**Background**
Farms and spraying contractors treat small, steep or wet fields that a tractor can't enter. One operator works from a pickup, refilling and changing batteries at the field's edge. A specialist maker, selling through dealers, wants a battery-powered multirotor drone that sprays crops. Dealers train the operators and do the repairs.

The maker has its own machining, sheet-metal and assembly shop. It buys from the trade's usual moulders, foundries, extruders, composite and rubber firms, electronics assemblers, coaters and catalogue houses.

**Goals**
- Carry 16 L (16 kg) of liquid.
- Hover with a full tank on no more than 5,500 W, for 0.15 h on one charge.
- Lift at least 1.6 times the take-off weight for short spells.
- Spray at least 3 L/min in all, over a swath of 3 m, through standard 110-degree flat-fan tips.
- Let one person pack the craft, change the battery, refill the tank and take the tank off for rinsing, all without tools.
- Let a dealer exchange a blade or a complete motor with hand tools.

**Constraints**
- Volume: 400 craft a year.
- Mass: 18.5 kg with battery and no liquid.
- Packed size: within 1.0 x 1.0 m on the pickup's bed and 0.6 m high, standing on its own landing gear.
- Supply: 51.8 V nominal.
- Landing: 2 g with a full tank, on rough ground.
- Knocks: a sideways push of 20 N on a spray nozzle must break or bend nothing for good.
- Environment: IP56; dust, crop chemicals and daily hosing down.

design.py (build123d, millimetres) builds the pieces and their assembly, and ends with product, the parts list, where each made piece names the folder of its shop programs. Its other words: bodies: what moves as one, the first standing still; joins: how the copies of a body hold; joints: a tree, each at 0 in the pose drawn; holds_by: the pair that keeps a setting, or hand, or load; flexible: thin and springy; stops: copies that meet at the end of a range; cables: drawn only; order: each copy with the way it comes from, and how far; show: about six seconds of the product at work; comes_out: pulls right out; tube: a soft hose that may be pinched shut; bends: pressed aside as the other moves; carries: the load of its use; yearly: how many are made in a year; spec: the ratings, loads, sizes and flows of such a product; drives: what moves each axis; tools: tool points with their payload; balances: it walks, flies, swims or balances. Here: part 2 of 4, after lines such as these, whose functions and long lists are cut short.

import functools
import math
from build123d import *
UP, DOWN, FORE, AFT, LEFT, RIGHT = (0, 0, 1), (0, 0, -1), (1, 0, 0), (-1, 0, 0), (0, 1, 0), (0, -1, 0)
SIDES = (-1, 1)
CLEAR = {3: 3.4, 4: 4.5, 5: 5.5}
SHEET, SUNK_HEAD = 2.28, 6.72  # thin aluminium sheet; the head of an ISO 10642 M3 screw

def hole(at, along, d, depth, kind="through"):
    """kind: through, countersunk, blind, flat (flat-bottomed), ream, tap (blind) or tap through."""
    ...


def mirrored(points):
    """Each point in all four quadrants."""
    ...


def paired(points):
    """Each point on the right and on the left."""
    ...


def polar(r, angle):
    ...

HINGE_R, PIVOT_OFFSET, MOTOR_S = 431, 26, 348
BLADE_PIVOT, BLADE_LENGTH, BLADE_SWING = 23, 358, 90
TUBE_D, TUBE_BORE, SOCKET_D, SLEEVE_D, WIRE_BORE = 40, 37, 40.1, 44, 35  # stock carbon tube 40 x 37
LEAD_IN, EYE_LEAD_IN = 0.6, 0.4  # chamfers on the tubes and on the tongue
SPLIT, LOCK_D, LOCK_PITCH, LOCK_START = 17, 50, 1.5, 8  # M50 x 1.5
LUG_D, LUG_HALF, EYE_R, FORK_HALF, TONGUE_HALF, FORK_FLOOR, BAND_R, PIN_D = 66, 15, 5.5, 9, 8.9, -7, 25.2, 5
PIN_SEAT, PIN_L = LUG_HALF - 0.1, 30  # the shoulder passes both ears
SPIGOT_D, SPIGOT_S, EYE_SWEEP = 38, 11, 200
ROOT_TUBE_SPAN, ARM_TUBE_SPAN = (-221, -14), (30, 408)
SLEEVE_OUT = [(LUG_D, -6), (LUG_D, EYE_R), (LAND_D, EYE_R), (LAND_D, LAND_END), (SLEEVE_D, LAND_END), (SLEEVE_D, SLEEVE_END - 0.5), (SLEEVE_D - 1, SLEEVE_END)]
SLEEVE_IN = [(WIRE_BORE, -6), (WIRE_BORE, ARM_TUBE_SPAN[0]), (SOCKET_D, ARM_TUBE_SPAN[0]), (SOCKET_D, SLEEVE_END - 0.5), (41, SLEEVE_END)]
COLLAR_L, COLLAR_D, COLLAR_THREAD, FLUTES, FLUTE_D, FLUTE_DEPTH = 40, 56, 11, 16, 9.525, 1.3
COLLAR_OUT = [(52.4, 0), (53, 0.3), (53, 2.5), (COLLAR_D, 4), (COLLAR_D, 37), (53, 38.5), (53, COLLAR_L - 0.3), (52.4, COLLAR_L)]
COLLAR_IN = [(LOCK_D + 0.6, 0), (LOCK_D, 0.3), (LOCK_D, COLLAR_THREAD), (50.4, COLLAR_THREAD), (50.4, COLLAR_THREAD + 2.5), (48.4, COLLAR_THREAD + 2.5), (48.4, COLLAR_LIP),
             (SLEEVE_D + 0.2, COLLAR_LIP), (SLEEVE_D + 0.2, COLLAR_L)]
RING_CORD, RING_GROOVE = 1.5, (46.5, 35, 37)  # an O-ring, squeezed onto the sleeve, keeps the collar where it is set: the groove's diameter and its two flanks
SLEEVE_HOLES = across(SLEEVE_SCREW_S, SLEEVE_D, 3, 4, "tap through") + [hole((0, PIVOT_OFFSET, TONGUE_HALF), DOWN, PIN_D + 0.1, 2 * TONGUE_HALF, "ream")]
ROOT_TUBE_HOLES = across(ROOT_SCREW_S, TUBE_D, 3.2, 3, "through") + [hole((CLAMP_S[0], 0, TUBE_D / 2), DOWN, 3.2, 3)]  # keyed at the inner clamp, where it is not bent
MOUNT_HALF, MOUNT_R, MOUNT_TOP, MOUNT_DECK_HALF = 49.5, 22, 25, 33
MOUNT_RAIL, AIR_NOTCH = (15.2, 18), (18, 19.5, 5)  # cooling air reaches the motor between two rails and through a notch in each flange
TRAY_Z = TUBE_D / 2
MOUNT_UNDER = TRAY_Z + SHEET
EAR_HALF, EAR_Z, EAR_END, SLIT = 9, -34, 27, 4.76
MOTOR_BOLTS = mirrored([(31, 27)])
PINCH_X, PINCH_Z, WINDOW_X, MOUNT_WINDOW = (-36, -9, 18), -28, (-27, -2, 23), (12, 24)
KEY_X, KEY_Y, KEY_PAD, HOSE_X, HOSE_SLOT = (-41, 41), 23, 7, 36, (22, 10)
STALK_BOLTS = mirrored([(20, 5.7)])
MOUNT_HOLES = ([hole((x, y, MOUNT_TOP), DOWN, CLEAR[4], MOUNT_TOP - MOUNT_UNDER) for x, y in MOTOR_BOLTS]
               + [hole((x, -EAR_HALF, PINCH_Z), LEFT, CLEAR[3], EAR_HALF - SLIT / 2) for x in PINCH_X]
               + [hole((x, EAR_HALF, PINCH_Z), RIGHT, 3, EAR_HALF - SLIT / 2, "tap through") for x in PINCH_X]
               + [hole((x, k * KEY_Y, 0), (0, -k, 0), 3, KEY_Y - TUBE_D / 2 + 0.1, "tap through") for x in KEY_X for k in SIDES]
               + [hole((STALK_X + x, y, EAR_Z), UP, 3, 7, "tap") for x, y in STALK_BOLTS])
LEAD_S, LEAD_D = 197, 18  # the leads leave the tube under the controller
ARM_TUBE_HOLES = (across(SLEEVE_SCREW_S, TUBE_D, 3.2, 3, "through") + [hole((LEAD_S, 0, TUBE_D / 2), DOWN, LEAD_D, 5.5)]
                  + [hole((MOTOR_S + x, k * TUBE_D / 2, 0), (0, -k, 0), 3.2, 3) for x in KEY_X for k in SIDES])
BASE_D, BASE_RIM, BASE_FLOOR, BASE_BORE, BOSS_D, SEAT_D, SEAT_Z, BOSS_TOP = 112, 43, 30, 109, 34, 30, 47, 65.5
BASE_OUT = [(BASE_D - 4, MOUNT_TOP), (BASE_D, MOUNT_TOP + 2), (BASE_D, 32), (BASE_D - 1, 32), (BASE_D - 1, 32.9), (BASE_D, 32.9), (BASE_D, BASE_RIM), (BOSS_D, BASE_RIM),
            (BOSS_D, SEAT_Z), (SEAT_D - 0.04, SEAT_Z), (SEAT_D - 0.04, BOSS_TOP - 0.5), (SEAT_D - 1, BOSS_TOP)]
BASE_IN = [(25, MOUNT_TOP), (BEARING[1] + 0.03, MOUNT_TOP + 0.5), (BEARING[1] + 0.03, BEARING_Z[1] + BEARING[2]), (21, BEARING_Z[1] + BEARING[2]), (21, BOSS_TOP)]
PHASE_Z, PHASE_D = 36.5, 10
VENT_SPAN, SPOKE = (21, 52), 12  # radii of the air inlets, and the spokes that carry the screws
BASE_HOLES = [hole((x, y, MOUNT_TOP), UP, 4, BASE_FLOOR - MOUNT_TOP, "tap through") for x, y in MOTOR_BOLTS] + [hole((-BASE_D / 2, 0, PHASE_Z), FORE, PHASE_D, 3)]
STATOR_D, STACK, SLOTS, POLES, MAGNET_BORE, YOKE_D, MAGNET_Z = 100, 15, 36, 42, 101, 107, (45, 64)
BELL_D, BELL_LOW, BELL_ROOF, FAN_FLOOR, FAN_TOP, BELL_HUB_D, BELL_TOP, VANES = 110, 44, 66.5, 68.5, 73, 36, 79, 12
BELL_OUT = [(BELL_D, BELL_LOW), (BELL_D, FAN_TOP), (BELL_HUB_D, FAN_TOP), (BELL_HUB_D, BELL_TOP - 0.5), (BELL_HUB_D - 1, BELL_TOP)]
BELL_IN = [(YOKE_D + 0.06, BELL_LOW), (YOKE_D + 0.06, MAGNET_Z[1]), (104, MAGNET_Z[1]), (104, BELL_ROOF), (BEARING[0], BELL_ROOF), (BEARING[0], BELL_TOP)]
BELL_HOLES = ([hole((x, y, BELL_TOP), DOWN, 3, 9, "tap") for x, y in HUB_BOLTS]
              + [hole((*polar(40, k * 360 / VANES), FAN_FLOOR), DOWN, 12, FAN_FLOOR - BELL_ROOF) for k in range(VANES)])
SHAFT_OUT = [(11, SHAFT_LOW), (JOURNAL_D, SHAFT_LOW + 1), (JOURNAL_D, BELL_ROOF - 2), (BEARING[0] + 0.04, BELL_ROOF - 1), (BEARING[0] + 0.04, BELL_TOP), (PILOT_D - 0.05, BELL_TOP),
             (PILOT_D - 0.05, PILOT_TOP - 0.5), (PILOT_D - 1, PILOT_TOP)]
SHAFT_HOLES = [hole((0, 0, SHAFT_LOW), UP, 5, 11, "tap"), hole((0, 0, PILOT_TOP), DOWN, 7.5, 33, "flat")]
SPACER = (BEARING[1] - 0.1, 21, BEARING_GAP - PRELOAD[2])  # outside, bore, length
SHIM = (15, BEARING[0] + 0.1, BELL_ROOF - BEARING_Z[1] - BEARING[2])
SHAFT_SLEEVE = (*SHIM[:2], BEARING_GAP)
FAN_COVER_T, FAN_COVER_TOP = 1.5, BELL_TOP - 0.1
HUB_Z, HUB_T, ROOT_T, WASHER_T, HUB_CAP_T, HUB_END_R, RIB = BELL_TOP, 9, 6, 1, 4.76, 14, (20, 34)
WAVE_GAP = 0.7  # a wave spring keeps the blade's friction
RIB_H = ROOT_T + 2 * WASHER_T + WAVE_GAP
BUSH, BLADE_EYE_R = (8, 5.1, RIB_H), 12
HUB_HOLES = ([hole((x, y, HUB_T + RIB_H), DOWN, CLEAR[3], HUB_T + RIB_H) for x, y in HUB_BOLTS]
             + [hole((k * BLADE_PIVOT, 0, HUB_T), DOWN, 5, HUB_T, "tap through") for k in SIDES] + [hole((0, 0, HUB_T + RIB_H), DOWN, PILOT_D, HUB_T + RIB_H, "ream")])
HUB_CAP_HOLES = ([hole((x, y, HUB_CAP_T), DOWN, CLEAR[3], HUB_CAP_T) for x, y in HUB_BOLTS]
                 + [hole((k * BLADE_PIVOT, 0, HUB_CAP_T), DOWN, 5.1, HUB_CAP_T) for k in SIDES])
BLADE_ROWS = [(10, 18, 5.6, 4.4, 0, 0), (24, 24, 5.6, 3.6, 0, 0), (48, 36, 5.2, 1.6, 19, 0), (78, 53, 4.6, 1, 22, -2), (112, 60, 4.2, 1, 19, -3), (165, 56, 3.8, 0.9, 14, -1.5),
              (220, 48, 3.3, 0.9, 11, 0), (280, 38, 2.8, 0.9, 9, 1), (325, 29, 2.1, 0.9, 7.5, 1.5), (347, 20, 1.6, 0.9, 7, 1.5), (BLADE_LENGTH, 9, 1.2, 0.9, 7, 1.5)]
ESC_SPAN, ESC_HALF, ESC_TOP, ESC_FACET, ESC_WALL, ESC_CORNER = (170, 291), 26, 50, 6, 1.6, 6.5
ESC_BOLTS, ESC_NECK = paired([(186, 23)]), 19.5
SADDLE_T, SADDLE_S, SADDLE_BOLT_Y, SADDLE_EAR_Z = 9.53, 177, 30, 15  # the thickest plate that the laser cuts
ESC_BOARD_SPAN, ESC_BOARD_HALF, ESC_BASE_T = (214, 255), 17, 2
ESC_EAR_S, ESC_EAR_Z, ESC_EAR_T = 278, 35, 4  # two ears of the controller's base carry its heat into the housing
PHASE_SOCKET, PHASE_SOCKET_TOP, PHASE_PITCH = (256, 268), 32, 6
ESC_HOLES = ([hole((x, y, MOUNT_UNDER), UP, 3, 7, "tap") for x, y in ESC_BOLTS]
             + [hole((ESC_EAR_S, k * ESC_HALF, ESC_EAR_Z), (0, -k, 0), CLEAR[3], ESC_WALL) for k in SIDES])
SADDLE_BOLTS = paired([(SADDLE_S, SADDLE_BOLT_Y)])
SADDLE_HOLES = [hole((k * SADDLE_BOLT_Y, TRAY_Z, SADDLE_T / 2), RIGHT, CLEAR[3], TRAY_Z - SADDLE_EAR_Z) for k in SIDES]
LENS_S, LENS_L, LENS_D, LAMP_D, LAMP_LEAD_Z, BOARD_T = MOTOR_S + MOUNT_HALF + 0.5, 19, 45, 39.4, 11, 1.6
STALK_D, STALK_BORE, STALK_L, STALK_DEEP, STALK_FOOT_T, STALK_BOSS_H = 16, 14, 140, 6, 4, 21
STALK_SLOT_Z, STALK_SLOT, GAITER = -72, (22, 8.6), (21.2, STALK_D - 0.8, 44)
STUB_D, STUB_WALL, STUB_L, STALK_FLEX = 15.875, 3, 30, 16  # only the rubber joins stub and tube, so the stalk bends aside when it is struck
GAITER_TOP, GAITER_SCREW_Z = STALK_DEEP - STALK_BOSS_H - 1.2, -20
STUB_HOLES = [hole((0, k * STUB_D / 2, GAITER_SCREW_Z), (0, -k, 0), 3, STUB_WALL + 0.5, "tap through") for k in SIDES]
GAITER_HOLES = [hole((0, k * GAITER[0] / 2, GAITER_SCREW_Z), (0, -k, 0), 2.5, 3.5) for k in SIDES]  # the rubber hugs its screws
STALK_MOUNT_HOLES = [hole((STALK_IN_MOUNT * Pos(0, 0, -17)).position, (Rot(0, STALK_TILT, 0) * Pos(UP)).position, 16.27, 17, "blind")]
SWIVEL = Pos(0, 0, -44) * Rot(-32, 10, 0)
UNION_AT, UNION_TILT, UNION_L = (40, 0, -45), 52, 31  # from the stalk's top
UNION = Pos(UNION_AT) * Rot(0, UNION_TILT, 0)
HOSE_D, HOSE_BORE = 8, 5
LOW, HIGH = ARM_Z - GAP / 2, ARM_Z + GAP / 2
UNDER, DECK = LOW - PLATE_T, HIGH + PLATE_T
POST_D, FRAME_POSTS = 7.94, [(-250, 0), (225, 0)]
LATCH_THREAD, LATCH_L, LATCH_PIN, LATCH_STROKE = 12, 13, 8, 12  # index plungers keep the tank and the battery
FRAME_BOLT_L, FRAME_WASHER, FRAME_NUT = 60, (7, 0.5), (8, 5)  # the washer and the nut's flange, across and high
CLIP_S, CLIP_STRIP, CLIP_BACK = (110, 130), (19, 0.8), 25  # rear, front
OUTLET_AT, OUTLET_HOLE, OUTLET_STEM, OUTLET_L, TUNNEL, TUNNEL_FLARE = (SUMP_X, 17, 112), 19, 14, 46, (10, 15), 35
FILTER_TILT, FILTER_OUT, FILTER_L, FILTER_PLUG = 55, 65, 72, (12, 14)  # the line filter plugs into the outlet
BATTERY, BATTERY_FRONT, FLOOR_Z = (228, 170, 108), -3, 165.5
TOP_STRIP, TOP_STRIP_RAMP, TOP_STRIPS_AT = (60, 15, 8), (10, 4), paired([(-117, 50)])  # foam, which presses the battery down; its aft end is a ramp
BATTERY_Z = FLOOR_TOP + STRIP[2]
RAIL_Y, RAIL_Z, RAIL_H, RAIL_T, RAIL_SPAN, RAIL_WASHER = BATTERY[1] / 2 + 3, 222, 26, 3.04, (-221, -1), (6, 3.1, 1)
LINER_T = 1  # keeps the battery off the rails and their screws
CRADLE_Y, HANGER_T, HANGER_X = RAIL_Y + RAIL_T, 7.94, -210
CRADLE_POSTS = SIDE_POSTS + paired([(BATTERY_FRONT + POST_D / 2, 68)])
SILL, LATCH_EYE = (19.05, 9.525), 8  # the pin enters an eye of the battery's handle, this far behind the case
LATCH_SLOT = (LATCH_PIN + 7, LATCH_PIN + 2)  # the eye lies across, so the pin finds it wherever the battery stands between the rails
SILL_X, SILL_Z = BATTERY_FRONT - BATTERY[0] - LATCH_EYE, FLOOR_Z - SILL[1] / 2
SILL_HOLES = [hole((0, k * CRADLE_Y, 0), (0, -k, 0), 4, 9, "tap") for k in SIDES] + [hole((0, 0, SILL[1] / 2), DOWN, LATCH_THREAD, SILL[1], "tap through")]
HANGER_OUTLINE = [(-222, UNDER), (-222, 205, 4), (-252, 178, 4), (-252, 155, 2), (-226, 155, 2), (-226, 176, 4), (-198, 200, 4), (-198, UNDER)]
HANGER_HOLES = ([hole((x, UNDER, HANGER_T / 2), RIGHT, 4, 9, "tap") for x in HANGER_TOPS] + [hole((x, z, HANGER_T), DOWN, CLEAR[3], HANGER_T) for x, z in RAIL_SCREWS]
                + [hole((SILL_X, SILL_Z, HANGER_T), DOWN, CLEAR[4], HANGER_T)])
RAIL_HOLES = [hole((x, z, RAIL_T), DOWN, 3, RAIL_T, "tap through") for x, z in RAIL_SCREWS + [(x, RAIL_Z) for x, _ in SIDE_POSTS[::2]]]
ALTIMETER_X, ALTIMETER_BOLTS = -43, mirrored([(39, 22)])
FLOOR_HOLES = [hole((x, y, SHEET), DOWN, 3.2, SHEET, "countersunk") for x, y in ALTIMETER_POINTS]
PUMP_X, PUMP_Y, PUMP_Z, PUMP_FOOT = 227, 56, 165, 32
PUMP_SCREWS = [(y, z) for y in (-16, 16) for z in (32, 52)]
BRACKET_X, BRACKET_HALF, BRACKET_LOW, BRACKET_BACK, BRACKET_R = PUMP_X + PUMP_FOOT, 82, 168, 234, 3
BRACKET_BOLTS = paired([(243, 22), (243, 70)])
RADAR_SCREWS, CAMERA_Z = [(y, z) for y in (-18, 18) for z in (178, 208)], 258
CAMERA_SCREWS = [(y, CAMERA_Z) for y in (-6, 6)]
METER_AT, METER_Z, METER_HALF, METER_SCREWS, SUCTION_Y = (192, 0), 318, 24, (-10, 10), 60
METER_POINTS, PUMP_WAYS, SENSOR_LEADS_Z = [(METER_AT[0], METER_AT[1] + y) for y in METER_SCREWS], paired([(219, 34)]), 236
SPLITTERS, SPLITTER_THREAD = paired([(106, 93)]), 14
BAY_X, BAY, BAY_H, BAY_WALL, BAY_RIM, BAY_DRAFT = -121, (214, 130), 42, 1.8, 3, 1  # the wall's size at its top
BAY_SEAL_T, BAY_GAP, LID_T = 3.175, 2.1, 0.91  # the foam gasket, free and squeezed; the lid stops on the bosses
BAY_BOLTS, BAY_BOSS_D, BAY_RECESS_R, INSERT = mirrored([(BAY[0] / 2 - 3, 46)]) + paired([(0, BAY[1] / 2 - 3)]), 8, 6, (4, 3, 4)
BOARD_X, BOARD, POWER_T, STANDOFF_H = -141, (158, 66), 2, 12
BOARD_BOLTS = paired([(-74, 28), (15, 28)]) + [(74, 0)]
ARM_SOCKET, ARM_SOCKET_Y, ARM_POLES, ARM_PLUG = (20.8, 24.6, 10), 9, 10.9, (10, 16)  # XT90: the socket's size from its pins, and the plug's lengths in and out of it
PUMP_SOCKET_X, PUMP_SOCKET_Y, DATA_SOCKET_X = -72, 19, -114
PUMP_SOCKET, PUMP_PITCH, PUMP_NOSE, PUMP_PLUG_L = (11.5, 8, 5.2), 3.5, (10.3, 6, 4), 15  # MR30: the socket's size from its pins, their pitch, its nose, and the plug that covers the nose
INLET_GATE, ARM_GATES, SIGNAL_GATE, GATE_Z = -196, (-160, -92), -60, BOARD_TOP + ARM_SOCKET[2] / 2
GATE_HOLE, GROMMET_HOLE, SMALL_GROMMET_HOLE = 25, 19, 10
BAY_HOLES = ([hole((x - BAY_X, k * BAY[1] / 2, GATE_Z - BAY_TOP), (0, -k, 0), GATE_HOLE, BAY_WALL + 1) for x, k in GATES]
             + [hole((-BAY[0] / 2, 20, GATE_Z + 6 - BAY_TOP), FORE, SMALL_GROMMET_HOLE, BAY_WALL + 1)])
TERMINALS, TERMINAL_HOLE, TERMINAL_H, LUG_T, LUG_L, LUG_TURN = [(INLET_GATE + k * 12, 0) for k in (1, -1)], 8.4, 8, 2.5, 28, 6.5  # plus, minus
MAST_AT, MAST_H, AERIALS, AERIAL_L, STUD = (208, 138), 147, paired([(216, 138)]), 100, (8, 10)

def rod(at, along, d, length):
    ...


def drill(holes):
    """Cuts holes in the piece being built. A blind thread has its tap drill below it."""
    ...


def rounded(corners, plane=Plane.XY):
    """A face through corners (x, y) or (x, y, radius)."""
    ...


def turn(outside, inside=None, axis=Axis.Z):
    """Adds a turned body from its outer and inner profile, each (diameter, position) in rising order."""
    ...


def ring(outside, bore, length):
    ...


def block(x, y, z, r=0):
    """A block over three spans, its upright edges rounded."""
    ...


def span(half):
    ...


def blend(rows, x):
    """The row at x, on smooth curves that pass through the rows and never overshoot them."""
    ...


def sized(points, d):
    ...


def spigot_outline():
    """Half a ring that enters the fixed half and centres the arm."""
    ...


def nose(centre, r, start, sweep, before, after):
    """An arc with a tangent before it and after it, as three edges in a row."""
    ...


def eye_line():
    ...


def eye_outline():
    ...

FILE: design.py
def make_hinge_sleeve():
    with BuildPart() as part:
        turn(SLEEVE_OUT, SLEEVE_IN, Axis.X)
        with BuildPart(mode=Mode.SUBTRACT):
            add(block((-10, SPLIT), span(LUG_D), span(LUG_D)))
            extrude(eye_outline(), TONGUE_HALF, both=True, mode=Mode.SUBTRACT)
            extrude(Pos(SPIGOT_S, 0) * spigot_outline(), SPLIT, FORE, mode=Mode.SUBTRACT)
        x, y, _ = eye_line()[1] @ 1
        radial = Plane((x, y, 0), x_dir=(x, y - PIVOT_OFFSET, 0), z_dir=(y - PIVOT_OFFSET, -x, 0))
        for k in SIDES:
            edge = rounded([(-2 * EYE_LEAD_IN, k * (TONGUE_HALF + EYE_LEAD_IN)), (EYE_LEAD_IN, k * (TONGUE_HALF - 2 * EYE_LEAD_IN)), (EYE_LEAD_IN, k * (TONGUE_HALF + EYE_LEAD_IN))], radial)
            revolve(edge, Axis((0, PIVOT_OFFSET, 0), UP), EYE_SWEEP, mode=Mode.SUBTRACT)
        drill(SLEEVE_HOLES)
    return part.part


FLUTE_CENTRES = [polar(COLLAR_D / 2 - FLUTE_DEPTH + FLUTE_D / 2, k * 360 / FLUTES) for k in range(FLUTES)]


def make_lock_collar():
    with BuildPart() as part:
        turn(COLLAR_OUT, COLLAR_IN, Axis.X)
        add([rod((0, y, z), FORE, FLUTE_D, COLLAR_L) for y, z in FLUTE_CENTRES], mode=Mode.SUBTRACT)
        add(rod((RING_GROOVE[1], 0, 0), FORE, RING_GROOVE[0], RING_GROOVE[2] - RING_GROOVE[1]), mode=Mode.SUBTRACT)
    return part.part


def tube_profile(start, end):
    return [(TUBE_D - 2 * LEAD_IN, start), (TUBE_D, start + LEAD_IN), (TUBE_D, end - LEAD_IN), (TUBE_D - 2 * LEAD_IN, end)]


def carbon_tube(ends, holes):
    """Roll-wrapped carbon and epoxy, which its supplier cuts to length and drills."""
    with BuildPart() as part:
        turn(tube_profile(*ends), [(TUBE_BORE, s) for s in ends], Axis.X)
        drill(holes)
    return part.part


def make_root_tube():
    return carbon_tube(ROOT_TUBE_SPAN, ROOT_TUBE_HOLES)


def oblong(plane, size, turned=0):
    with BuildSketch(plane) as sketch:
        SlotOverall(*size, rotation=turned)
    return sketch.sketch.face()


def hose_way(x):
    return oblong(Plane((x, 0, -10)), HOSE_SLOT)


def make_arm_tube():
    with BuildPart() as part:
        add(carbon_tube(ARM_TUBE_SPAN, ARM_TUBE_HOLES))
        extrude(hose_way(MOTOR_S + HOSE_X), 12, DOWN, mode=Mode.SUBTRACT)
    return part.part


# ======== Motor pod

def mount_section():
    """The extruded section: a ring with a keel below, which is slit into two ears, and two flanged rails for the motor above."""
    inner, outer = MOUNT_RAIL
    rail = [(inner, 10, 0), (outer, 10, 0), (outer, MOUNT_UNDER, 1), (MOUNT_DECK_HALF, MOUNT_UNDER, 0.6), (MOUNT_DECK_HALF, MOUNT_TOP, 0.6), (inner, MOUNT_TOP, 0.6)]
    with BuildSketch() as sketch:
        Circle(MOUNT_R)
        add(rounded([(-EAR_HALF, EAR_Z, 0.6), (EAR_HALF, EAR_Z, 0.6), (EAR_HALF, -10), (-EAR_HALF, -10)]))
        RectangleRounded(2 * KEY_Y, KEY_PAD, 0.6)
        add([rounded([(k * y, z, r) for y, z, r in rail[::k]]) for k in SIDES])
        fillet(sketch.vertices().filter_by(lambda v: 11 < v.Y < 18), 1)
        Circle(SOCKET_D / 2, mode=Mode.SUBTRACT)
    return sketch.face()


def air_notch(side):
    (x, y, r), beyond = AIR_NOTCH, MOUNT_DECK_HALF + 6
    return rounded([(-x, side * y, r), (x, side * y, r), (x, side * beyond, r), (-x, side * beyond, r)][::side], Plane.XY.offset(MOUNT_TOP))


def mount_window(x, side):
    return oblong(Plane((x, side * 10, 0), x_dir=FORE, z_dir=(0, side, 0)), MOUNT_WINDOW[::-1], 90)


def ear_relief():
    """The ears end short of the tip, where the hose leaves the tube."""
    return block((EAR_END, MOUNT_HALF + 10), span(EAR_HALF + 6), (EAR_Z - 1, -19))


def make_motor_mount():
    with BuildPart() as part:
        extrude(Plane.YZ * mount_section(), MOUNT_HALF, both=True)
        for x, side in paired([(x, 1) for x in WINDOW_X]):
            extrude(mount_window(x, side), MOUNT_R, (0, side, 0), mode=Mode.SUBTRACT)
        extrude([air_notch(side) for side in SIDES], MOUNT_TOP - TRAY_Z, DOWN, mode=Mode.SUBTRACT)
        add([ear_relief(), block(span(MOUNT_HALF), span(SLIT / 2), (EAR_Z, 0))], mode=Mode.SUBTRACT)
        drill(MOUNT_HOLES)
    return part.part


def winding_room():
    with BuildSketch(Plane.XY.offset(BASE_FLOOR)) as sketch:
        Circle(BASE_BORE / 2)
        Circle(BOSS_D / 2, mode=Mode.SUBTRACT)
    return sketch.sketch.face()


def air_inlets():
    with BuildSketch(Plane.XY.offset(MOUNT_TOP)) as sketch:
        Circle(VENT_SPAN[1])
        Circle(VENT_SPAN[0], mode=Mode.SUBTRACT)
        for x, y in MOTOR_BOLTS[2:]:
            Rectangle(BASE_D, SPOKE, rotation=math.degrees(math.atan2(y, x)), mode=Mode.SUBTRACT)
        fillet(sketch.vertices().filter_by(lambda v: abs(v.Y) > 1), 5.5)
    return sketch.sketch.faces()


def make_motor_base():
    with BuildPart() as part:
        turn(BASE_OUT, BASE_IN)
        extrude(winding_room(), BASE_RIM - BASE_FLOOR, UP, mode=Mode.SUBTRACT)
        extrude(air_inlets(), BASE_FLOOR - MOUNT_TOP, UP, mode=Mode.SUBTRACT)
        drill(BASE_HOLES)
    return part.part


def channel_line():
    return nose((27, 0), 5, 99, 162, 36, 36)


def fan_channel():
    walls = channel_line()
    with BuildSketch(Plane.XY.offset(FAN_FLOOR)) as sketch:
        with BuildLine():
            add(walls)
            Line(walls[-1] @ 1, walls[0] @ 0)
        make_face()
    return sketch.sketch.face()


def make_motor_bell():
    with BuildPart() as part:
        turn(BELL_OUT, BELL_IN)
        extrude([Rot(0, 0, k * 360 / VANES) * fan_channel() for k in range(VANES)], FAN_TOP - FAN_FLOOR, UP, mode=Mode.SUBTRACT)
        drill(BELL_HOLES)
    return part.part


FAN_COVER_UNDER = [(BELL_HUB_D + 0.4, FAN_COVER_TOP - FAN_COVER_T), (48, FAN_COVER_TOP - FAN_COVER_T), (102, FAN_TOP), (BELL_D, FAN_TOP)]


def make_fan_cover():
    with BuildPart() as part:
        turn(FAN_COVER_UNDER, [(d, z + FAN_COVER_T) for d, z in FAN_COVER_UNDER])
    return part.part


def make_motor_shaft():
    with BuildPart() as part:
        turn(SHAFT_OUT)
        drill(SHAFT_HOLES)
    return part.part


def make_bearing_spacer():
    return ring(*SPACER)


def make_shaft_shim():
    return ring(*SHIM)


def make_shaft_sleeve():
    return ring(*SHAFT_SLEEVE)


def make_blade_bush():
    return ring(*BUSH)


def hub_outline():
    x, y = RIB[0] / 2, RIB[1] / 2
    with BuildSketch() as sketch:
        with BuildLine():
            end = CenterArc((BLADE_PIVOT, 0), HUB_END_R, -77, 154)
            Polyline(end @ 1, (x, y), (0, y))
            Polyline(end @ 0, (x, -y), (0, -y))
            mirror(about=Plane.YZ)
        make_face()
    return sketch.face()


def make_hub_base():
    """The rib between the blades is their stop."""
    with BuildPart() as part:
        extrude(hub_outline(), HUB_T, UP)
        add(block(span(RIB[0] / 2), span(RIB[1] / 2), (HUB_T, HUB_T + RIB_H)))
        drill(HUB_HOLES)
    return part.part


def make_hub_cap():
    with BuildPart() as part:
        extrude(hub_outline(), HUB_CAP_T, UP)
        drill(HUB_CAP_HOLES)
    return part.part


BLADE_STATIONS = [10, 17, 24, 32, 41, 52, 65, 80, 97, 116, 138, 162, 188, 214, 240, 265, 288, 308, 325, 338, 347, 353, BLADE_LENGTH]


def blade_line(x, hand, face):
    """Points from the trailing to the leading edge: face 1 is the back, -1 the underside, 0 the camber line."""
    _, chord, thick, edge, angle, height = blend(BLADE_ROWS, x)
    points = []
    for u in (-1, -0.7, -0.35, 0, 0.35, 0.7, 1):
        belly = (1 - u * u) * (1 + 0.4 * u * min(angle / 7, 1))
        camber = height + u * chord / 2 * math.tan(math.radians(angle)) + 0.03 * chord * (1 - u * u) * min(angle / 7, 1)
        points.append(Vector(x, hand * u * chord / 2, camber + face * (edge + (thick - edge) * belly) / 2))
    return points


def blade(hand):
    wires = []
    for x in BLADE_STATIONS:
        back, under = blade_line(x, hand, 1), blade_line(x, hand, -1)[::-1]
        wires.append(Wire([Edge.make_spline(back, parameters=list(range(7))), Edge.make_line(back[-1], under[0]),
                           Edge.make_spline(under, parameters=list(range(7))), Edge.make_line(under[-1], back[0])]))
    heel = BLADE_PIVOT - RIB[0] / 2
    with BuildPart() as part:
        with BuildSketch():
            with BuildLine():
                eye = CenterArc((0, 0), BLADE_EYE_R, 93.4, 173.2)
                Polyline(eye @ 1, (RIB[1] / 2, -heel), (20, -heel), (20, heel), (RIB[1] / 2, heel), eye @ 0)
            make_face()
        extrude(amount=ROOT_T / 2, both=True, taper=1)
        add(Solid.make_loft(wires))
        Cylinder(BUSH[0] / 2 + 0.1, ROOT_T, mode=Mode.SUBTRACT)
    return part.part


def make_blade_ccw():
    return blade(1)


def make_blade_cw():
    return blade(-1)


def esc_pocket():
    x0, x1, y = ESC_SPAN[0] + 2, ESC_SPAN[1] - 2, ESC_HALF - ESC_WALL
    boss, r = ESC_BOLTS[0][0], ESC_CORNER
    half = [(x0, ESC_NECK, r), (boss + 3, ESC_NECK, 2), (boss + 9, y, r), (x1, y, r)]
    return rounded([(x, -y, r) for x, y, r in half] + half[::-1], Plane.XY.offset(MOUNT_UNDER))


ESC_POCKET_TOP, ESC_ROOF = ESC_TOP - ESC_FACET - 0.5, ESC_TOP - ESC_WALL


def esc_roof_pocket():
    x0, x1, y = ESC_SPAN[0] + ESC_FACET + 1, ESC_SPAN[1] - ESC_FACET - 1, ESC_NECK
    return rounded([(x0, -y, ESC_CORNER), (x1, -y, ESC_CORNER), (x1, y, ESC_CORNER), (x0, y, ESC_CORNER)], Plane.XY.offset(MOUNT_UNDER))

def phase_notch():
    """Open below: the housing comes down over the motor's leads when they are plugged in, and water drains here"""
    return oblong(Plane((ESC_SPAN[1], 0, PHASE_Z - 10), x_dir=UP, z_dir=FORE), (20 + PHASE_D + 1, PHASE_D + 1))


def make_esc_housing():
    with BuildPart() as part:
        add(block(ESC_SPAN, span(ESC_HALF), (MOUNT_UNDER, ESC_TOP)))
        chamfer(part.edges().group_by(Axis.Z)[-1], ESC_FACET)
        extrude(esc_pocket(), ESC_POCKET_TOP - MOUNT_UNDER, UP, mode=Mode.SUBTRACT)
        extrude(esc_roof_pocket(), ESC_ROOF - MOUNT_UNDER, UP, mode=Mode.SUBTRACT)
        extrude(phase_notch(), 4, AFT, mode=Mode.SUBTRACT)
        drill(ESC_HOLES)
    return part.part


def make_esc_tray():
    """Its prongs reach under the mount's deck to the two inboard motor screws."""
    x, y = MOTOR_S + MOTOR_BOLTS[1][0], MOTOR_BOLTS[1][1]
    ear, prong = SADDLE_BOLT_Y + 4, MOUNT_RAIL[1] + 1.5
    half = [(ESC_SPAN[0], ear, 3), (SADDLE_S + 7, ear, 3), (SADDLE_S + 17, ESC_HALF, 3), (ESC_SPAN[1] - 6, ESC_HALF, 3), (ESC_SPAN[1] + 6, MOUNT_DECK_HALF, 3),
            (x + 7, MOUNT_DECK_HALF, 3), (x + 7, prong, 3), (MOTOR_S - MOUNT_HALF - 1, prong, 2)]
    with BuildPart() as part:
        with BuildSketch(Plane.XY.offset(TRAY_Z)):
            add(rounded([(u, -v, r) for u, v, r in half] + half[::-1]))
            with Locations(*ESC_BOLTS, *SADDLE_BOLTS):
                Circle(CLEAR[3] / 2, mode=Mode.SUBTRACT)
            with Locations(*paired([(x, y)])):
                Circle(CLEAR[4] / 2, mode=Mode.SUBTRACT)
            with Locations((LEAD_S, 0)):
                Circle(LEAD_D / 2, mode=Mode.SUBTRACT)
        extrude(amount=SHEET)
    return part.part


def make_esc_saddle():
    r, ear = TUBE_D / 2, SADDLE_BOLT_Y + 4
    half = [(r, TRAY_Z), (ear, TRAY_Z, 1), (ear, SADDLE_EAR_Z, 1), (r + 3.5, SADDLE_EAR_Z, 2), (r + 3.5, 0), (r, 0)]
    with BuildPart() as part:
        with BuildSketch():
            Circle(r + 3.5)
            Circle(r, mode=Mode.SUBTRACT)
            split(bisect_by=Plane.XZ)
            add([rounded(half), rounded([(-c[0], *c[1:]) for c in half[::-1]])])
        extrude(amount=SADDLE_T)
        drill(SADDLE_HOLES)
    return part.part


def make_lamp_lens():
    seat = ARM_TUBE_SPAN[1] - LENS_S + BOARD_T
    with BuildPart() as part:
        revolve(rounded([(20.2, 0), (LENS_D / 2, 0), (LENS_D / 2 - 0.5, LENS_L, 3.5), (0, LENS_L), (0, LENS_L - 2), (18.7, LENS_L - 2, 1.5), (18.9, seat), (20.05, seat)], Plane.XZ), Axis.Z)
        with PolarLocations(LENS_D / 2 - 0.5, 20):
            Cone(1.4, 0.8, LENS_L - 4, align=(Align.CENTER, Align.CENTER, Align.MIN))
    return part.part


def make_lamp_board():
    with BuildPart() as part:
        Cylinder(LAMP_D / 2, BOARD_T, align=(Align.CENTER, Align.CENTER, Align.MIN))
    return part.part


def stalk_mount_blank():
    with BuildPart() as part:
        extrude(rounded([(-32, -13, 4), (32, -13, 4), (32, 13, 4), (-32, 13, 4)]), STALK_FOOT_T, DOWN, taper=2)
        with Locations((-1.7, 0, -STALK_BOSS_H)):
            Cone(11, 11.8, STALK_BOSS_H - 1, align=(Align.CENTER, Align.CENTER, Align.MIN))
        webs = [rounded([(-1.7 - l, -t), (l - 1.7, -t), (l - 1.7, t), (-1.7 - l, t)], Plane.XY.offset(z)) for z, l, t in ((-1, 22, 1.3), (1 - STALK_BOSS_H, 16, 1))]
        loft(webs, ruled=True)
        with Locations((-1.7, 0, -STALK_BOSS_H)):
            Cone(6.8, 6.4, STALK_BOSS_H, align=(Align.CENTER, Align.CENTER, Align.MIN), mode=Mode.SUBTRACT)
        drill([hole((x, y, 0), DOWN, CLEAR[3], STALK_FOOT_T) for x, y in STALK_BOLTS])
    return part.part


def make_stalk_mount():
    with BuildPart() as part:
        add(stalk_mount_blank())
        drill(STALK_MOUNT_HOLES)
    return part.part


def stalk_slot():
    return oblong(Plane((0, 0, STALK_SLOT_Z), x_dir=UP, z_dir=FORE), STALK_SLOT)


def make_stalk_stub():
    with BuildPart() as part:
        turn([(STUB_D, -STUB_L), (STUB_D, 0)], [(STUB_D - 2 * STUB_WALL, z) for z in (-STUB_L, 0)])
        drill(STUB_HOLES)
    return part.part


def make_stalk_tube():
    ends = (-STALK_L, -STUB_L - STALK_FLEX)
    with BuildPart() as part:
        turn([(STALK_D, z) for z in ends], [(STALK_BORE, z) for z in ends])
        extrude(stalk_slot(), STALK_D, FORE, mode=Mode.SUBTRACT)
    return part.part


def make_stalk_gaiter():
    ends = (GAITER_TOP - GAITER[2], GAITER_TOP)
    with BuildPart() as part:
        turn([(GAITER[0], z) for z in ends], [(GAITER[1], z) for z in ends])
        drill(GAITER_HOLES)
    return part.part


# ======== Cradle, pump bracket and electronics bay

def make_cradle_floor():
    y = CRADLE_Y + POST_D + 2
    half = [(SILL_X - SILL[0] / 2, CRADLE_Y - 1, 3), (-150, CRADLE_Y - 1, 5), (-138, y, 5), (6, y, 3)]
    with BuildPart() as part:
        with BuildSketch():
            add(rounded([(u, -v, r) for u, v, r in half] + half[::-1]))
            with Locations((-193, 0), (-124, 0)):
                RectangleRounded(60, 150, 10, mode=Mode.SUBTRACT)
            with Locations(*paired([(-46, 52)])):
                RectangleRounded(74, 42, 10, mode=Mode.SUBTRACT)
            with Locations((ALTIMETER_X, 0)):
                RectangleRounded(64, 38, 10, mode=Mode.SUBTRACT)
            with Locations(*CRADLE_POSTS):
                Circle(CLEAR[4] / 2, mode=Mode.SUBTRACT)
            with Locations((SILL_X, 0)):
                Circle(LATCH_THREAD / 2 + 0.5, mode=Mode.SUBTRACT)
        extrude(amount=SHEET)
        drill(FLOOR_HOLES)
    return part.part


def make_cradle_rail():
    with BuildPart() as part:
        add(block(RAIL_SPAN, (RAIL_Z - RAIL_H / 2, RAIL_Z + RAIL_H / 2), (0, RAIL_T), 3))
        drill(RAIL_HOLES)
    return part.part


def make_cradle_hanger():
    with BuildPart() as part:
        extrude(rounded(HANGER_OUTLINE), HANGER_T, UP)
        drill(HANGER_HOLES)
    return part.part


def make_cradle_sill():
    with BuildPart() as part:
        Box(SILL[0], 2 * CRADLE_Y, SILL[1])
        drill(SILL_HOLES)
    return part.part


BRACKET_WALL_HOLES = ([(k * PUMP_Y + y, PUMP_Z + z, CLEAR[4]) for k in SIDES for y, z in PUMP_SCREWS] + sized(RADAR_SCREWS + CAMERA_SCREWS, CLEAR[3])
                      + [(0, SENSOR_LEADS_Z, SMALL_GROMMET_HOLE), (0, 193, 28)] + [(k * PUMP_Y, z, d) for k in SIDES for z, d in ((250, 40), (207, 24))])


def make_pump_bracket():
    x, r = BRACKET_X, BRACKET_R
    with BuildPart() as part:
        side = rounded([(BRACKET_BACK, UNDER), (BRACKET_BACK, UNDER - SHEET), (x, UNDER - SHEET, r), (x, BRACKET_LOW), (x + SHEET, BRACKET_LOW), (x + SHEET, UNDER, r + SHEET)], Plane.XZ)
        extrude(side, BRACKET_HALF, both=True)
        drill([hole((u, v, UNDER), DOWN, CLEAR[4], SHEET) for u, v in BRACKET_BOLTS] + [hole((x, y, z), FORE, d, SHEET) for y, z, d in BRACKET_WALL_HOLES])
    return part.part


def bay_rim():
    x, y, r = BAY[0] / 2 + BAY_RIM, BAY[1] / 2 + BAY_RIM, 9
    return rounded([(-x, -y, r), (x, -y, r), (x, y, r), (-x, y, r)])


def bay_plan(inset):
    """The wall's outline, which goes round each boss."""
    with BuildSketch() as sketch:
        RectangleRounded(BAY[0] - 2 * inset, BAY[1] - 2 * inset, 7 - inset)
        with Locations(*BAY_BOLTS):
            Circle(BAY_RECESS_R + inset, mode=Mode.SUBTRACT)
        fillet(sketch.vertices().filter_by(lambda v: any(abs(math.dist((v.X, v.Y), at) - BAY_RECESS_R - inset) < 0.01 for at in BAY_BOLTS)
                                           and min(BAY[0] / 2 - abs(v.X), BAY[1] / 2 - abs(v.Y)) < inset + 0.01), 5.5 - inset)
    return sketch.face()


def bay_opening():
    """What the foot leaves open."""
    return Solid.extrude(bay_plan(BAY_WALL + BAY_RIM), (0, 0, -BAY_H))


def bay_wall_blank():
    """It stays on the bottom plate, bonded with sealant; z = 0 is the gasket's seat."""
    with BuildPart() as part:
        extrude(-bay_plan(0), BAY_H, DOWN, taper=BAY_DRAFT)
        extrude(-bay_rim(), BAY_WALL, DOWN, taper=BAY_DRAFT)
        extrude(-bay_plan(BAY_WALL), BAY_H - BAY_WALL, DOWN, taper=BAY_DRAFT, mode=Mode.SUBTRACT)
        add(bay_opening(), mode=Mode.SUBTRACT)
        with BuildPart(mode=Mode.PRIVATE) as boss:
            turn([(BAY_BOSS_D - 0.3, -5), (BAY_BOSS_D, 0), (BAY_BOSS_D - 0.2, BAY_GAP)])
        with Locations(*BAY_BOLTS):
            add(boss.part)
        drill([hole((x, y, BAY_GAP), DOWN, INSERT[0], INSERT[2] + 1.2, "flat") for x, y in BAY_BOLTS])
    return part.part


def make_bay_wall():
    with BuildPart() as part:
        add(bay_wall_blank())
        drill(BAY_HOLES)
    return part.part


def make_bay_seal():
    with BuildPart() as part:
        extrude(bay_rim(), BAY_SEAL_T, UP)
        extrude(bay_plan(BAY_WALL), BAY_SEAL_T, UP, mode=Mode.SUBTRACT)
        drill([hole((x, y, 0), UP, BAY_BOSS_D, BAY_SEAL_T) for x, y in BAY_BOLTS])
    return part.part


def make_bay_cover():
    """A plain aluminium lid, through which the bay's heat leaves."""
    with BuildPart() as part:
        extrude(bay_rim(), LID_T, UP)
        drill([hole((x, y, 0), UP, CLEAR[3], LID_T) for x, y in BAY_BOLTS])
    return part.part


def make_power_board():
    with BuildPart() as part:
        Box(*BOARD, POWER_T, align=(Align.CENTER, Align.CENTER, Align.MIN))
        drill([hole((x, y, 0), UP, 3.2, POWER_T) for x, y in BOARD_BOLTS] + [hole((x - BOARD_X, y, 0), UP, TERMINAL_HOLE, POWER_T) for x, y in TERMINALS])
        drill([hole((x - BOARD_X + k * ARM_POLES / 2, y, 0), UP, 3.8, POWER_T) for x, y in paired([(x, ARM_SOCKET_Y) for x in ARM_GATES]) for k in SIDES])
        drill([hole((x - BOARD_X + k * PUMP_PITCH, y, 0), UP, 1.9, POWER_T) for x, y in paired([(PUMP_SOCKET_X, PUMP_SOCKET_Y)]) for k in (-1, 0, 1)])
    return part.part


# ======== Bought parts

def hexagon(across_flats, z0, z1):
    with BuildSketch(Plane.XY.offset(z0)) as sketch:
        RegularPolygon(across_flats / 2, 6, major_radius=False)
    return Solid.extrude(sketch.sketch.face(), (0, 0, z1 - z0))


def socket_screw(d, length, head, key, neck=()):
    with BuildPart() as part:
        turn([(d - 0.7, -length), (d, 0.4 - length), *(neck or [(d, 0)]), *head])
        add(hexagon(key, head[-1][1] * 0.4, head[-1][1]), mode=Mode.SUBTRACT)
    return part.part


def button_screw(d, length):
    """ISO 7380"""
    return socket_screw(d, length, [(1.9 * d, 0), (1.9 * d, 0.08 * d), (1.6 * d, 0.32 * d), (d, 0.55 * d)], {3: 2, 4: 2.5, 5: 3, 6: 4}[d])


def cap_screw(d, length):
    """ISO 4762"""
    head = 1.5 * d + 1
    return socket_screw(d, length, [(head, 0), (head, 0.9 * d), (head - 0.2 * d, d)], {3: 2.5, 4: 3, 5: 4}[d])


def lock_nut(d):
    """ISO 10511"""
    flats = 1.5 * d + 1
    with BuildPart() as part:
        add(hexagon(flats, 0, 0.8 * d))
        turn([(0.95 * flats, 0.8 * d), (0.8 * flats, d + 1)])
        drill([hole((0, 0, 0), UP, d, d + 1)])
    return part.part


def make_frame_bolt():
    across, t = FRAME_WASHER
    return socket_screw(3, FRAME_BOLT_L - t, [(across, 0), (across, t), (5.5, t), (5.5, t + 2.7), (4.9, t + 3)], 2.5)


def make_frame_nut():
    across, high = FRAME_NUT
    with BuildPart() as part:
        add([ring(across, 3, high - 4), Pos(0, 0, high - 4) * lock_nut(3)])
    return part.part


def stud_nut():
    """ISO 4035 M8"""
    with BuildPart() as part:
        add(hexagon(13, 0, 4))
        drill([hole((0, 0, 0), UP, STUD[0], 4)])
    return part.part


def sunk_screw(length):
    """ISO 10642 M3"""
    with BuildPart() as part:
        turn([(2.3, -length), (3, 0.4 - length), (3, (3 - SUNK_HEAD) / 2), (SUNK_HEAD, 0)])
        add(hexagon(2, -1.2, 0), mode=Mode.SUBTRACT)
    return part.part


def make_wave_spring():
    """A flat ring of its fitted height"""
    return ring(16, 8.4, WAVE_GAP)


def make_rail_liner():
    with BuildPart() as part:
        add(block((RAIL_SPAN[0] + 1, RAIL_SPAN[1] - 1), (RAIL_Z - 12.5, RAIL_Z + 12.5), (0, LINER_T), 3))
    return part.part


def set_screw(d, length):
    """ISO 4026"""
    with BuildPart() as part:
        turn([(d - 0.7, -length), (d, 0.4 - length), (d, 0)])
        add(hexagon(d / 2, -2, 0), mode=Mode.SUBTRACT)
    return part.part


def make_pivot_pin():
    """ISO 7379 shoulder screw"""
    return socket_screw(4, PIN_L + 8, [(9, 0), (9, 3.6), (8.2, 4)], 2.5, [(4, -PIN_L), (PIN_D - 0.03, -PIN_L), (PIN_D - 0.03, 0)])


def make_collar_ring():
    with BuildPart() as part:
        Torus((SLEEVE_D + RING_CORD) / 2, RING_CORD / 2)
    return part.part


def make_arm_clip():
    """Its jaws are drawn 0.2 into the tube; the tube comes from -y."""
    (width, t), r, jaw = CLIP_STRIP, TUBE_D / 2 - 0.2, 114
    with BuildPart() as part:
        with BuildSketch(Plane.YZ):
            Circle(r + t)
            add(rounded([(15, -7), (CLIP_BACK, -7, 2 * t), (CLIP_BACK, 7, 2 * t), (15, 7)]))
            Circle(r, mode=Mode.SUBTRACT)
            add(rounded([(14, t - 7), (CLIP_BACK - t, t - 7, t), (CLIP_BACK - t, 7 - t, t), (14, 7 - t)]), mode=Mode.SUBTRACT)
            add(rounded([(0, 0), polar(60, jaw), polar(60, -jaw)]), mode=Mode.SUBTRACT)
            for k in SIDES:
                with Locations(polar(r + t / 2, k * (jaw - 1))):
                    Rectangle(7, t, rotation=k * 150, align=(Align.MIN, Align.CENTER))
        extrude(amount=width / 2, both=True)
        drill([hole((0, CLIP_BACK, 0), RIGHT, CLEAR[4], t)])
    return part.part


def make_stator():
    with BuildPart() as part:
        with BuildSketch(Plane.XY.offset(SEAT_Z)):
            Circle(37)
            with PolarLocations(42.5, SLOTS):
                Rectangle(13, 3)
            with PolarLocations(STATOR_D / 2 - 0.85, SLOTS):
                Rectangle(1.5, 6.4)
            with PolarLocations(26, 6):
                Circle(8, mode=Mode.SUBTRACT)
            Circle(SEAT_D / 2, mode=Mode.SUBTRACT)
        extrude(amount=STACK)
    return part.part


def make_winding():
    with BuildPart() as part:
        with Locations((0, 0, SEAT_Z + STACK / 2)), PolarLocations(42.8, SLOTS):
            Box(11, 6.2, STACK + 5)
            Box(11, 3, STACK, mode=Mode.SUBTRACT)
        turn([(80, SEAT_Z - 3.5), (80, SEAT_Z - 2)], [(76, SEAT_Z - 3.5), (76, SEAT_Z - 2)])
    return part.part


def make_magnet_ring():
    with BuildPart() as part:
        turn([(YOKE_D, z) for z in MAGNET_Z], [(YOKE_D - 2.4, z) for z in MAGNET_Z])
        with Locations((0, 0, SEAT_Z + STACK / 2)), PolarLocations(MAGNET_BORE / 2 + 1, POLES):
            Box(2, 6, STACK + 1)
    return part.part


def keyed(length, width, plane=Plane.XY):
    """A plug's section, two of its corners cut off."""
    x, y, cut = length / 2, width / 2, width / 3
    return rounded([(-x, -y, 1), (x - cut, -y), (x, cut - y), (x, y - cut), (x - cut, y), (-x, y, 1)], plane)


PHASE_MOUTH = Plane((sum(PHASE_SOCKET) / 2, 0, PHASE_SOCKET_TOP), x_dir=LEFT, z_dir=UP)
ESC_EAR_Y = ESC_HALF - ESC_WALL - 0.05


def make_esc():
    """The transistors lie on its aluminium base, under the potting."""
    with BuildPart() as part:
        add(block((ESC_BOARD_SPAN[0], ESC_EAR_S), span(ESC_BOARD_HALF), (MOUNT_UNDER, MOUNT_UNDER + ESC_BASE_T)))
        add([block(ESC_BOARD_SPAN, span(ESC_BOARD_HALF), (MOUNT_UNDER, PHASE_Z + 4), 2), block(PHASE_SOCKET, span(12), (MOUNT_UNDER, PHASE_SOCKET_TOP), 1)])
        inner, top = ESC_EAR_Y - ESC_EAR_T, ESC_EAR_Z + 4
        half = [(ESC_EAR_Y, MOUNT_UNDER), (ESC_EAR_Y, top - 1), (ESC_EAR_Y - 1, top), (inner, top), (inner, MOUNT_UNDER + ESC_BASE_T)]
        extrude(rounded(half + [(-y, z) for y, z in half[::-1]], Plane.YZ.offset(ESC_EAR_S)), 4, both=True)
        extrude(keyed(20, 8, PHASE_MOUTH), 6, DOWN, mode=Mode.SUBTRACT)
        drill([hole((ESC_EAR_S, k * ESC_EAR_Y, ESC_EAR_Z), (0, -k, 0), 3, ESC_EAR_T) for k in SIDES])
    return part.part


def make_phase_plug():
    with BuildPart() as part:
        add(block(PHASE_SOCKET, span(12), (PHASE_SOCKET_TOP, PHASE_Z + 4), 1))
        extrude(keyed(20.04, 8.04, PHASE_MOUTH), 5.5, DOWN)
    return part.part


ARM_MOUTH = Plane((0, ARM_SOCKET[1], ARM_SOCKET[2] / 2), x_dir=FORE, z_dir=LEFT)


def make_arm_socket():
    wide, long, high = ARM_SOCKET
    with BuildPart() as part:
        extrude(keyed(wide, high, ARM_MOUTH), long + 2, RIGHT)
        extrude(keyed(wide - 2, high - 2, ARM_MOUTH), ARM_PLUG[0], RIGHT, mode=Mode.SUBTRACT)
    return part.part


def make_arm_plug():
    wide, _, high = ARM_SOCKET
    with BuildPart() as part:
        extrude(keyed(wide, high, ARM_MOUTH), ARM_PLUG[1], LEFT)
        extrude(keyed(wide - 1.96, high - 1.96, ARM_MOUTH), ARM_PLUG[0], RIGHT)
    return part.part


PUMP_MOUTH = Plane((0, PUMP_SOCKET[1], PUMP_SOCKET[2] / 2), x_dir=FORE, z_dir=LEFT)


def make_pump_socket():
    with BuildPart() as part:
        extrude(keyed(*PUMP_SOCKET[::2], PUMP_MOUTH), PUMP_SOCKET[1] + 1.5, RIGHT)
        extrude(keyed(*PUMP_NOSE[::2], PUMP_MOUTH), PUMP_NOSE[1], LEFT)
    return part.part


def make_pump_plug():
    wide, long, high = PUMP_NOSE
    with BuildPart() as part:
        extrude(keyed(*PUMP_SOCKET[::2], PUMP_MOUTH), PUMP_PLUG_L, LEFT)
        extrude(keyed(wide - 0.04, high - 0.04, PUMP_MOUTH), long, LEFT, mode=Mode.SUBTRACT)
    return part.part


def make_terminal():
    with BuildPart() as part:
        turn([(TERMINAL_HOLE - 0.1, -3), (TERMINAL_HOLE - 0.1, 0), (16, 0), (16, 1.5), (12, 1.5), (12, TERMINAL_H)], [(6, -3), (6, TERMINAL_H)])
    return part.part


def make_lug():
    """Its barrel points to -y."""
    with BuildPart() as part:
        add([block(span(6), (-14, 7), (0, LUG_T), 5), rod((0, -11, 3.5), RIGHT, 9, LUG_L - 11)])
        drill([hole((0, 0, 0), UP, 6.4, LUG_T)])
    return part.part


NOZZLE_EAR = 5
NOZZLE_SCREW = (12.5, -NOZZLE_EAR, 11)


def make_nozzle_body():
    """With its diaphragm check valve on the side, a swivel, and a push-in socket whose collet grips the hose."""
    with BuildPart() as part:
        turn([(12, -48), (22, -44), (25, -40), (25, -31), (19, -30), (19, -2), (21, 0), (21, 16)])
        add(block((-2, 16), span(NOZZLE_EAR), (6, 16), 2))
        add([rod((-11, 0, -14), FORE, 22, 25), rod((14, 0, -14), FORE, 26, 12), rod((26, 0, -14), FORE, 15, 13)])
        add([rod((14.5, y, z - 14), FORE, 3.4, 11) for y, z in (polar(13, 45 * k) for k in range(8))])
        add(SWIVEL * rod((0, 0, 2), DOWN, 16, 42))
        drill([hole((0, 0, 0), UP, STALK_D, 16), hole(NOZZLE_SCREW, LEFT, CLEAR[3], NOZZLE_EAR), hole(NOZZLE_SCREW, LEFT, 3, 2 * NOZZLE_EAR)])
        add(block((0, 17), span(0.6), (2, 16)), mode=Mode.SUBTRACT)
        turn([(13, 0), (13, 14), (12, 15)], [(HOSE_D - 0.1, 0), (HOSE_D - 0.1, 14), (HOSE_D + 1, 15)])
        add([rod((0, 0, 10), DOWN, 3.5, 55), SWIVEL * rod((0, 0, 1), DOWN, 3.5, 42)], mode=Mode.SUBTRACT)
    return part.part


def make_nozzle_cap():
    with BuildPart() as part:
        turn([(17, -49), (20, -47), (21, -40), (26, -38), (26, -27)], [(9, -49), (9, -42), (15, -42), (15, -40), (16, -40), (16, -27)])
        for k in SIDES:
            extrude(rounded([(k * 11, -42), (k * 19, -37, 5), (k * 19, -22, 3), (k * 12, -27)], Plane.XZ), 3, both=True)
    return part.part


def make_nozzle_tip():
    with BuildPart() as part:
        turn([(7, -56), (9, -54), (9, -42), (15, -42), (15, -40)], [(1.6, -56), (1.6, -52), (3.5, -50), (3.5, -40)])
        add(block(span(0.5), span(6), (-57, -54)), mode=Mode.SUBTRACT)
    return part.part


def pipe(corners, radius, d, bore):
    with BuildPart() as part:
        with BuildLine() as path:
            FilletPolyline(*corners, radius=radius)
        with BuildSketch(path.wire() ^ 0):
            Circle(d / 2)
            Circle(bore / 2, mode=Mode.SUBTRACT)
        sweep(path=path.wire())
    return part.part


def make_stalk_hose():
    elbow = UNION_AT[2] - UNION_AT[0] / math.tan(math.radians(UNION_TILT))
    return pipe([(0, 0, -STALK_L), (0, 0, elbow), (UNION * Pos(0, 0, 12)).position], 3 * HOSE_D, HOSE_D, HOSE_BORE)


def make_union():
    with BuildPart() as part:
        turn([(14, 0), (14, 11), (11.5, 13), (11.5, 18), (14, 20), (14, UNION_L)], [(HOSE_D, 0), (HOSE_D, 12), (HOSE_BORE, 12), (HOSE_BORE, 19), (HOSE_D, 19), (HOSE_D, UNION_L)])
    return part.part


def make_battery():
    x0, top = BATTERY_FRONT - BATTERY[0], BATTERY_Z + BATTERY[2]
    with BuildPart() as part:
        add(block((x0, BATTERY_FRONT), span(BATTERY[1] / 2), (BATTERY_Z, top), 4))
        add(block((x0 - 14, x0 + 5), span(56), (BATTERY_Z + 2, BATTERY_Z + 42), 4))
        add(block((x0 - 8, x0 + 5), (-74, -46), (212, 232), 3))
        for k in SIDES:
            panel = rounded([(-181, 185, 9), (-37, 185, 9), (-37, 259, 9), (-181, 259, 9)], Plane.XZ.offset(k * BATTERY[1] / 2))
            extrude(panel, 0.6, both=True, mode=Mode.SUBTRACT)
            add(block((-198, -197), (k * BATTERY[1] / 2 - 1, k * BATTERY[1] / 2 + 1), (BATTERY_Z, top)), mode=Mode.SUBTRACT)
        add(block((x0 - 10, x0 - 2), span(42), (BATTERY_Z, BATTERY_Z + 50), 2), mode=Mode.SUBTRACT)
        add(block((x0 - 2 * LATCH_EYE, x0 + 5), span(12), (BATTERY_Z, BATTERY_Z + 14), 4))
        extrude(oblong(Plane((SILL_X, 0, BATTERY_Z)), LATCH_SLOT, 90), 14, UP, mode=Mode.SUBTRACT)
    return part.part


def make_battery_stop():
    (long, wide, thick), (run, rise) = TOP_STRIP, TOP_STRIP_RAMP
    aft, fore = span(long / 2)
    with BuildPart() as part:
        extrude(rounded([(aft, 0), (fore, 0), (fore, thick), (aft + run, thick), (aft, thick - rise)], Plane.XZ), wide / 2, both=True)
    return part.part


MAIN_PLUG, BOOT_L, MAIN_LEAD = (24, 13, 17), 12, 7.2


def make_battery_plug():
    wide, thick, long = MAIN_PLUG
    with BuildPart() as part:
        extrude(keyed(wide, thick), long, UP)
        extrude(keyed(wide - 1.96, thick - 1.96), 12, DOWN)
    return part.part


def make_craft_plug():
    wide, thick, long = MAIN_PLUG
    with BuildPart() as part:
        extrude(keyed(wide, thick), long, DOWN)
        extrude(keyed(wide - 2, thick - 2), 12, DOWN, mode=Mode.SUBTRACT)
    return part.part


def make_plug_boot():
    wide, thick, long = MAIN_PLUG
    with BuildPart() as part:
        loft([keyed(wide, thick, Plane.XY.offset(-long)), keyed(wide - 5, thick - 3, Plane.XY.offset(-long - BOOT_L))], ruled=True)
        drill([hole((k * 4, 0, -long), DOWN, MAIN_LEAD, BOOT_L) for k in SIDES])
    return part.part


def make_cable_tie():
    """Lashes the socket to the skid's leg."""
    loop = rounded([(-15.5, -6.6, 0.5), (10.2, -6.6, 1), (15.5, -2.2, 1), (19.3, 35.7, 8), (-2.2, 32.9, 15), (-15.5, 6.4, 1)])
    with BuildPart() as part:
        with BuildSketch():
            add(loop)
            offset(amount=1)
            add(loop, mode=Mode.SUBTRACT)
        extrude(amount=1.25, both=True)
    return part.part


def make_plug_cover():
    with BuildPart() as part:
        extrude(rounded([(-10, 6), (0, 0), (10, 6), (10, 32), (0, 38), (-10, 32)], Plane.XZ), 6, both=True)
        extrude(rounded([(-6.6, 7), (6.6, 7), (6.6, 31), (-6.6, 31)], Plane.XZ.offset(-3)), 10, RIGHT, mode=Mode.SUBTRACT)
    return part.part


def make_latch_body():
    with BuildPart() as part:
        add([hexagon(14, -4, 0), rod((0, 0, 0), UP, LATCH_THREAD, LATCH_L)])
        drill([hole((0, 0, -4), UP, LATCH_PIN + 0.1, LATCH_L + 4)])
    return part.part


def make_latch_knob():
    tip = LATCH_L + LATCH_STROKE
    with BuildPart() as part:
        turn([(21, -20), (22, -19.5), (22, -16), (16, -15), (16, -4), (LATCH_PIN, -4), (LATCH_PIN, tip - 0.5), (LATCH_PIN - 1, tip)])
    return part.part


def pump(side):
    with BuildPart() as part:
        add([rod((-4, 0, 57), UP, 44, 46), rod((7, 0, 0), UP, 38, 12), rod((4, 0, 12), UP, 44, 15)])
        add([block(span(26), span(26), (27, 57), 9), block((15, PUMP_FOOT), span(22), (25, 59), 2), block((10, 24), span(14), (57, 98), 3)])
        add([rod((x, y, 20), UP, 8, 46) for x, y in mirrored([(19, 19)])])
        add([rod((3, 0, 19), (0, side, 0), 14, 38), rod((9, side * 33, 19), AFT, 12, 16)])
        drill([hole((7, 0, 0), UP, 10, 8), hole((7, 0, 0), UP, 7, 22), hole((3, 0, 19), (0, side, 0), 6, 35), hole((5, side * 33, 19), AFT, 6, 12), hole((-4, 0, 63), UP, 30, 34), hole((-4, 0, 34), UP, 6.1, 66),
               hole((-4, 0, 36), UP, 22, 10), hole((-8, -side * 12, 103), DOWN, 4.2, 8)] + [hole((PUMP_FOOT, y, z), AFT, 4, 8) for y, z in PUMP_SCREWS])
    return part.part


def make_right_pump():
    return pump(-1)


def make_left_pump():
    return pump(1)


def make_pump_rotor():
    """Magnet rotor, shaft and the eccentric that rocks the diaphragms."""
    with BuildPart() as part:
        add([rod((0, 0, 63.2), UP, 29, 33.6), rod((0, 0, 34.2), UP, 6, 65.6), rod((1.2, 0, 37), UP, 16, 8)])
    return part.part


MANIFOLD_Z = 135


def make_manifold():
    with BuildPart() as part:
        add(pipe([(0, -PUMP_Y, PUMP_Z + 8), (0, -PUMP_Y, MANIFOLD_Z), (0, PUMP_Y, MANIFOLD_Z), (0, PUMP_Y, PUMP_Z + 8)], 28, 10, 7))
        add([rod((0, -16, MANIFOLD_Z), LEFT, 15, 32), rod((0, 0, MANIFOLD_Z), DOWN, 13, 16)])
        drill([hole((0, -16, MANIFOLD_Z), LEFT, 7, 32), hole((0, 0, MANIFOLD_Z), DOWN, 6.5, 16)])
    return part.part


def make_flow_meter():
    with BuildPart() as part:
        add([block(span(13), span(16), (LOW, METER_Z + 11), 4), rod((0, -METER_HALF, METER_Z), LEFT, 15, 2 * METER_HALF)])
        drill([hole((0, -METER_HALF, METER_Z), LEFT, 7, 2 * METER_HALF)] + [hole((0, y, LOW), UP, 3, 8) for y in METER_SCREWS])
    return part.part


SPLITTER_LOW, BRANCH_Z, BRANCH_TURN = 241, (298, 313), (180, 52)


def make_splitter_stem():
    with BuildPart() as part:
        turn([(15, SPLITTER_LOW), (18, SPLITTER_LOW + 4), (18, UNDER - 5), (SPLITTER_THREAD, UNDER - 5), (SPLITTER_THREAD, LOW + 6)])
        add(hexagon(19, UNDER - 6, UNDER))
        drill([hole((0, 0, SPLITTER_LOW), UP, 6, 60)])
    return part.part


def splitter_head(side):
    ways = [((0, 0, z), (*polar(1, side * a), 0)) for z, a in zip(BRANCH_Z, BRANCH_TURN)]
    with BuildPart() as part:
        add([hexagon(17, LOW, LOW + 5), rod((0, 0, LOW), UP, 16.5, 35)] + [rod(at, way, 12, 20) for at, way in ways])
        drill([hole((0, 0, LOW), UP, SPLITTER_THREAD, 7), hole((0, 0, LOW), UP, 7, 31)] + [hole(at, way, 6, 20) for at, way in ways])
    return part.part


def make_right_splitter():
    return splitter_head(-1)


def make_left_splitter():
    return splitter_head(1)


def plug_profile(grow, mouth):
    """The filter's plug, with the bead behind which the outlet latches."""
    d, deep = FILTER_PLUG[0] + grow, mouth - FILTER_PLUG[1]
    return [(d, deep), (d, mouth - 6), (d + 1, mouth - 4), (d + 1, mouth - 3), (d, mouth - 3), (d, mouth)]


def make_outlet():
    """A barbed coupling whose valve shuts when the plug is pulled; z = 0 is the tank's outside."""
    with BuildPart() as part:
        turn([(OUTLET_STEM - 2, -9), (OUTLET_STEM + 1, -5), (OUTLET_STEM, -5), (OUTLET_STEM, 2), (20, 2), (20, 28), (16, 30), (16, OUTLET_L)],
             [(9, -9), (9, OUTLET_L - FILTER_PLUG[1]), *plug_profile(0.1, OUTLET_L)])
    return part.part


def make_line_filter():
    """A plug-in elbow with the filter's bowl, which unscrews for cleaning; drawn as one"""
    elbow = (0, 0, FILTER_OUT)
    with BuildPart() as part:
        turn([*plug_profile(0, OUTLET_L), (16, OUTLET_L), (16, FILTER_OUT + 8)])
        add([rod(elbow, FORE, 15, FILTER_L), rod((16, 0, FILTER_OUT), FORE, 24, FILTER_L - 32)])
        drill([hole((0, 0, FILTER_OUT + 4), DOWN, 8, FILTER_OUT), hole(elbow, FORE, 7, FILTER_L), hole((18, 0, FILTER_OUT), FORE, 20, FILTER_L - 36)])
    return part.part
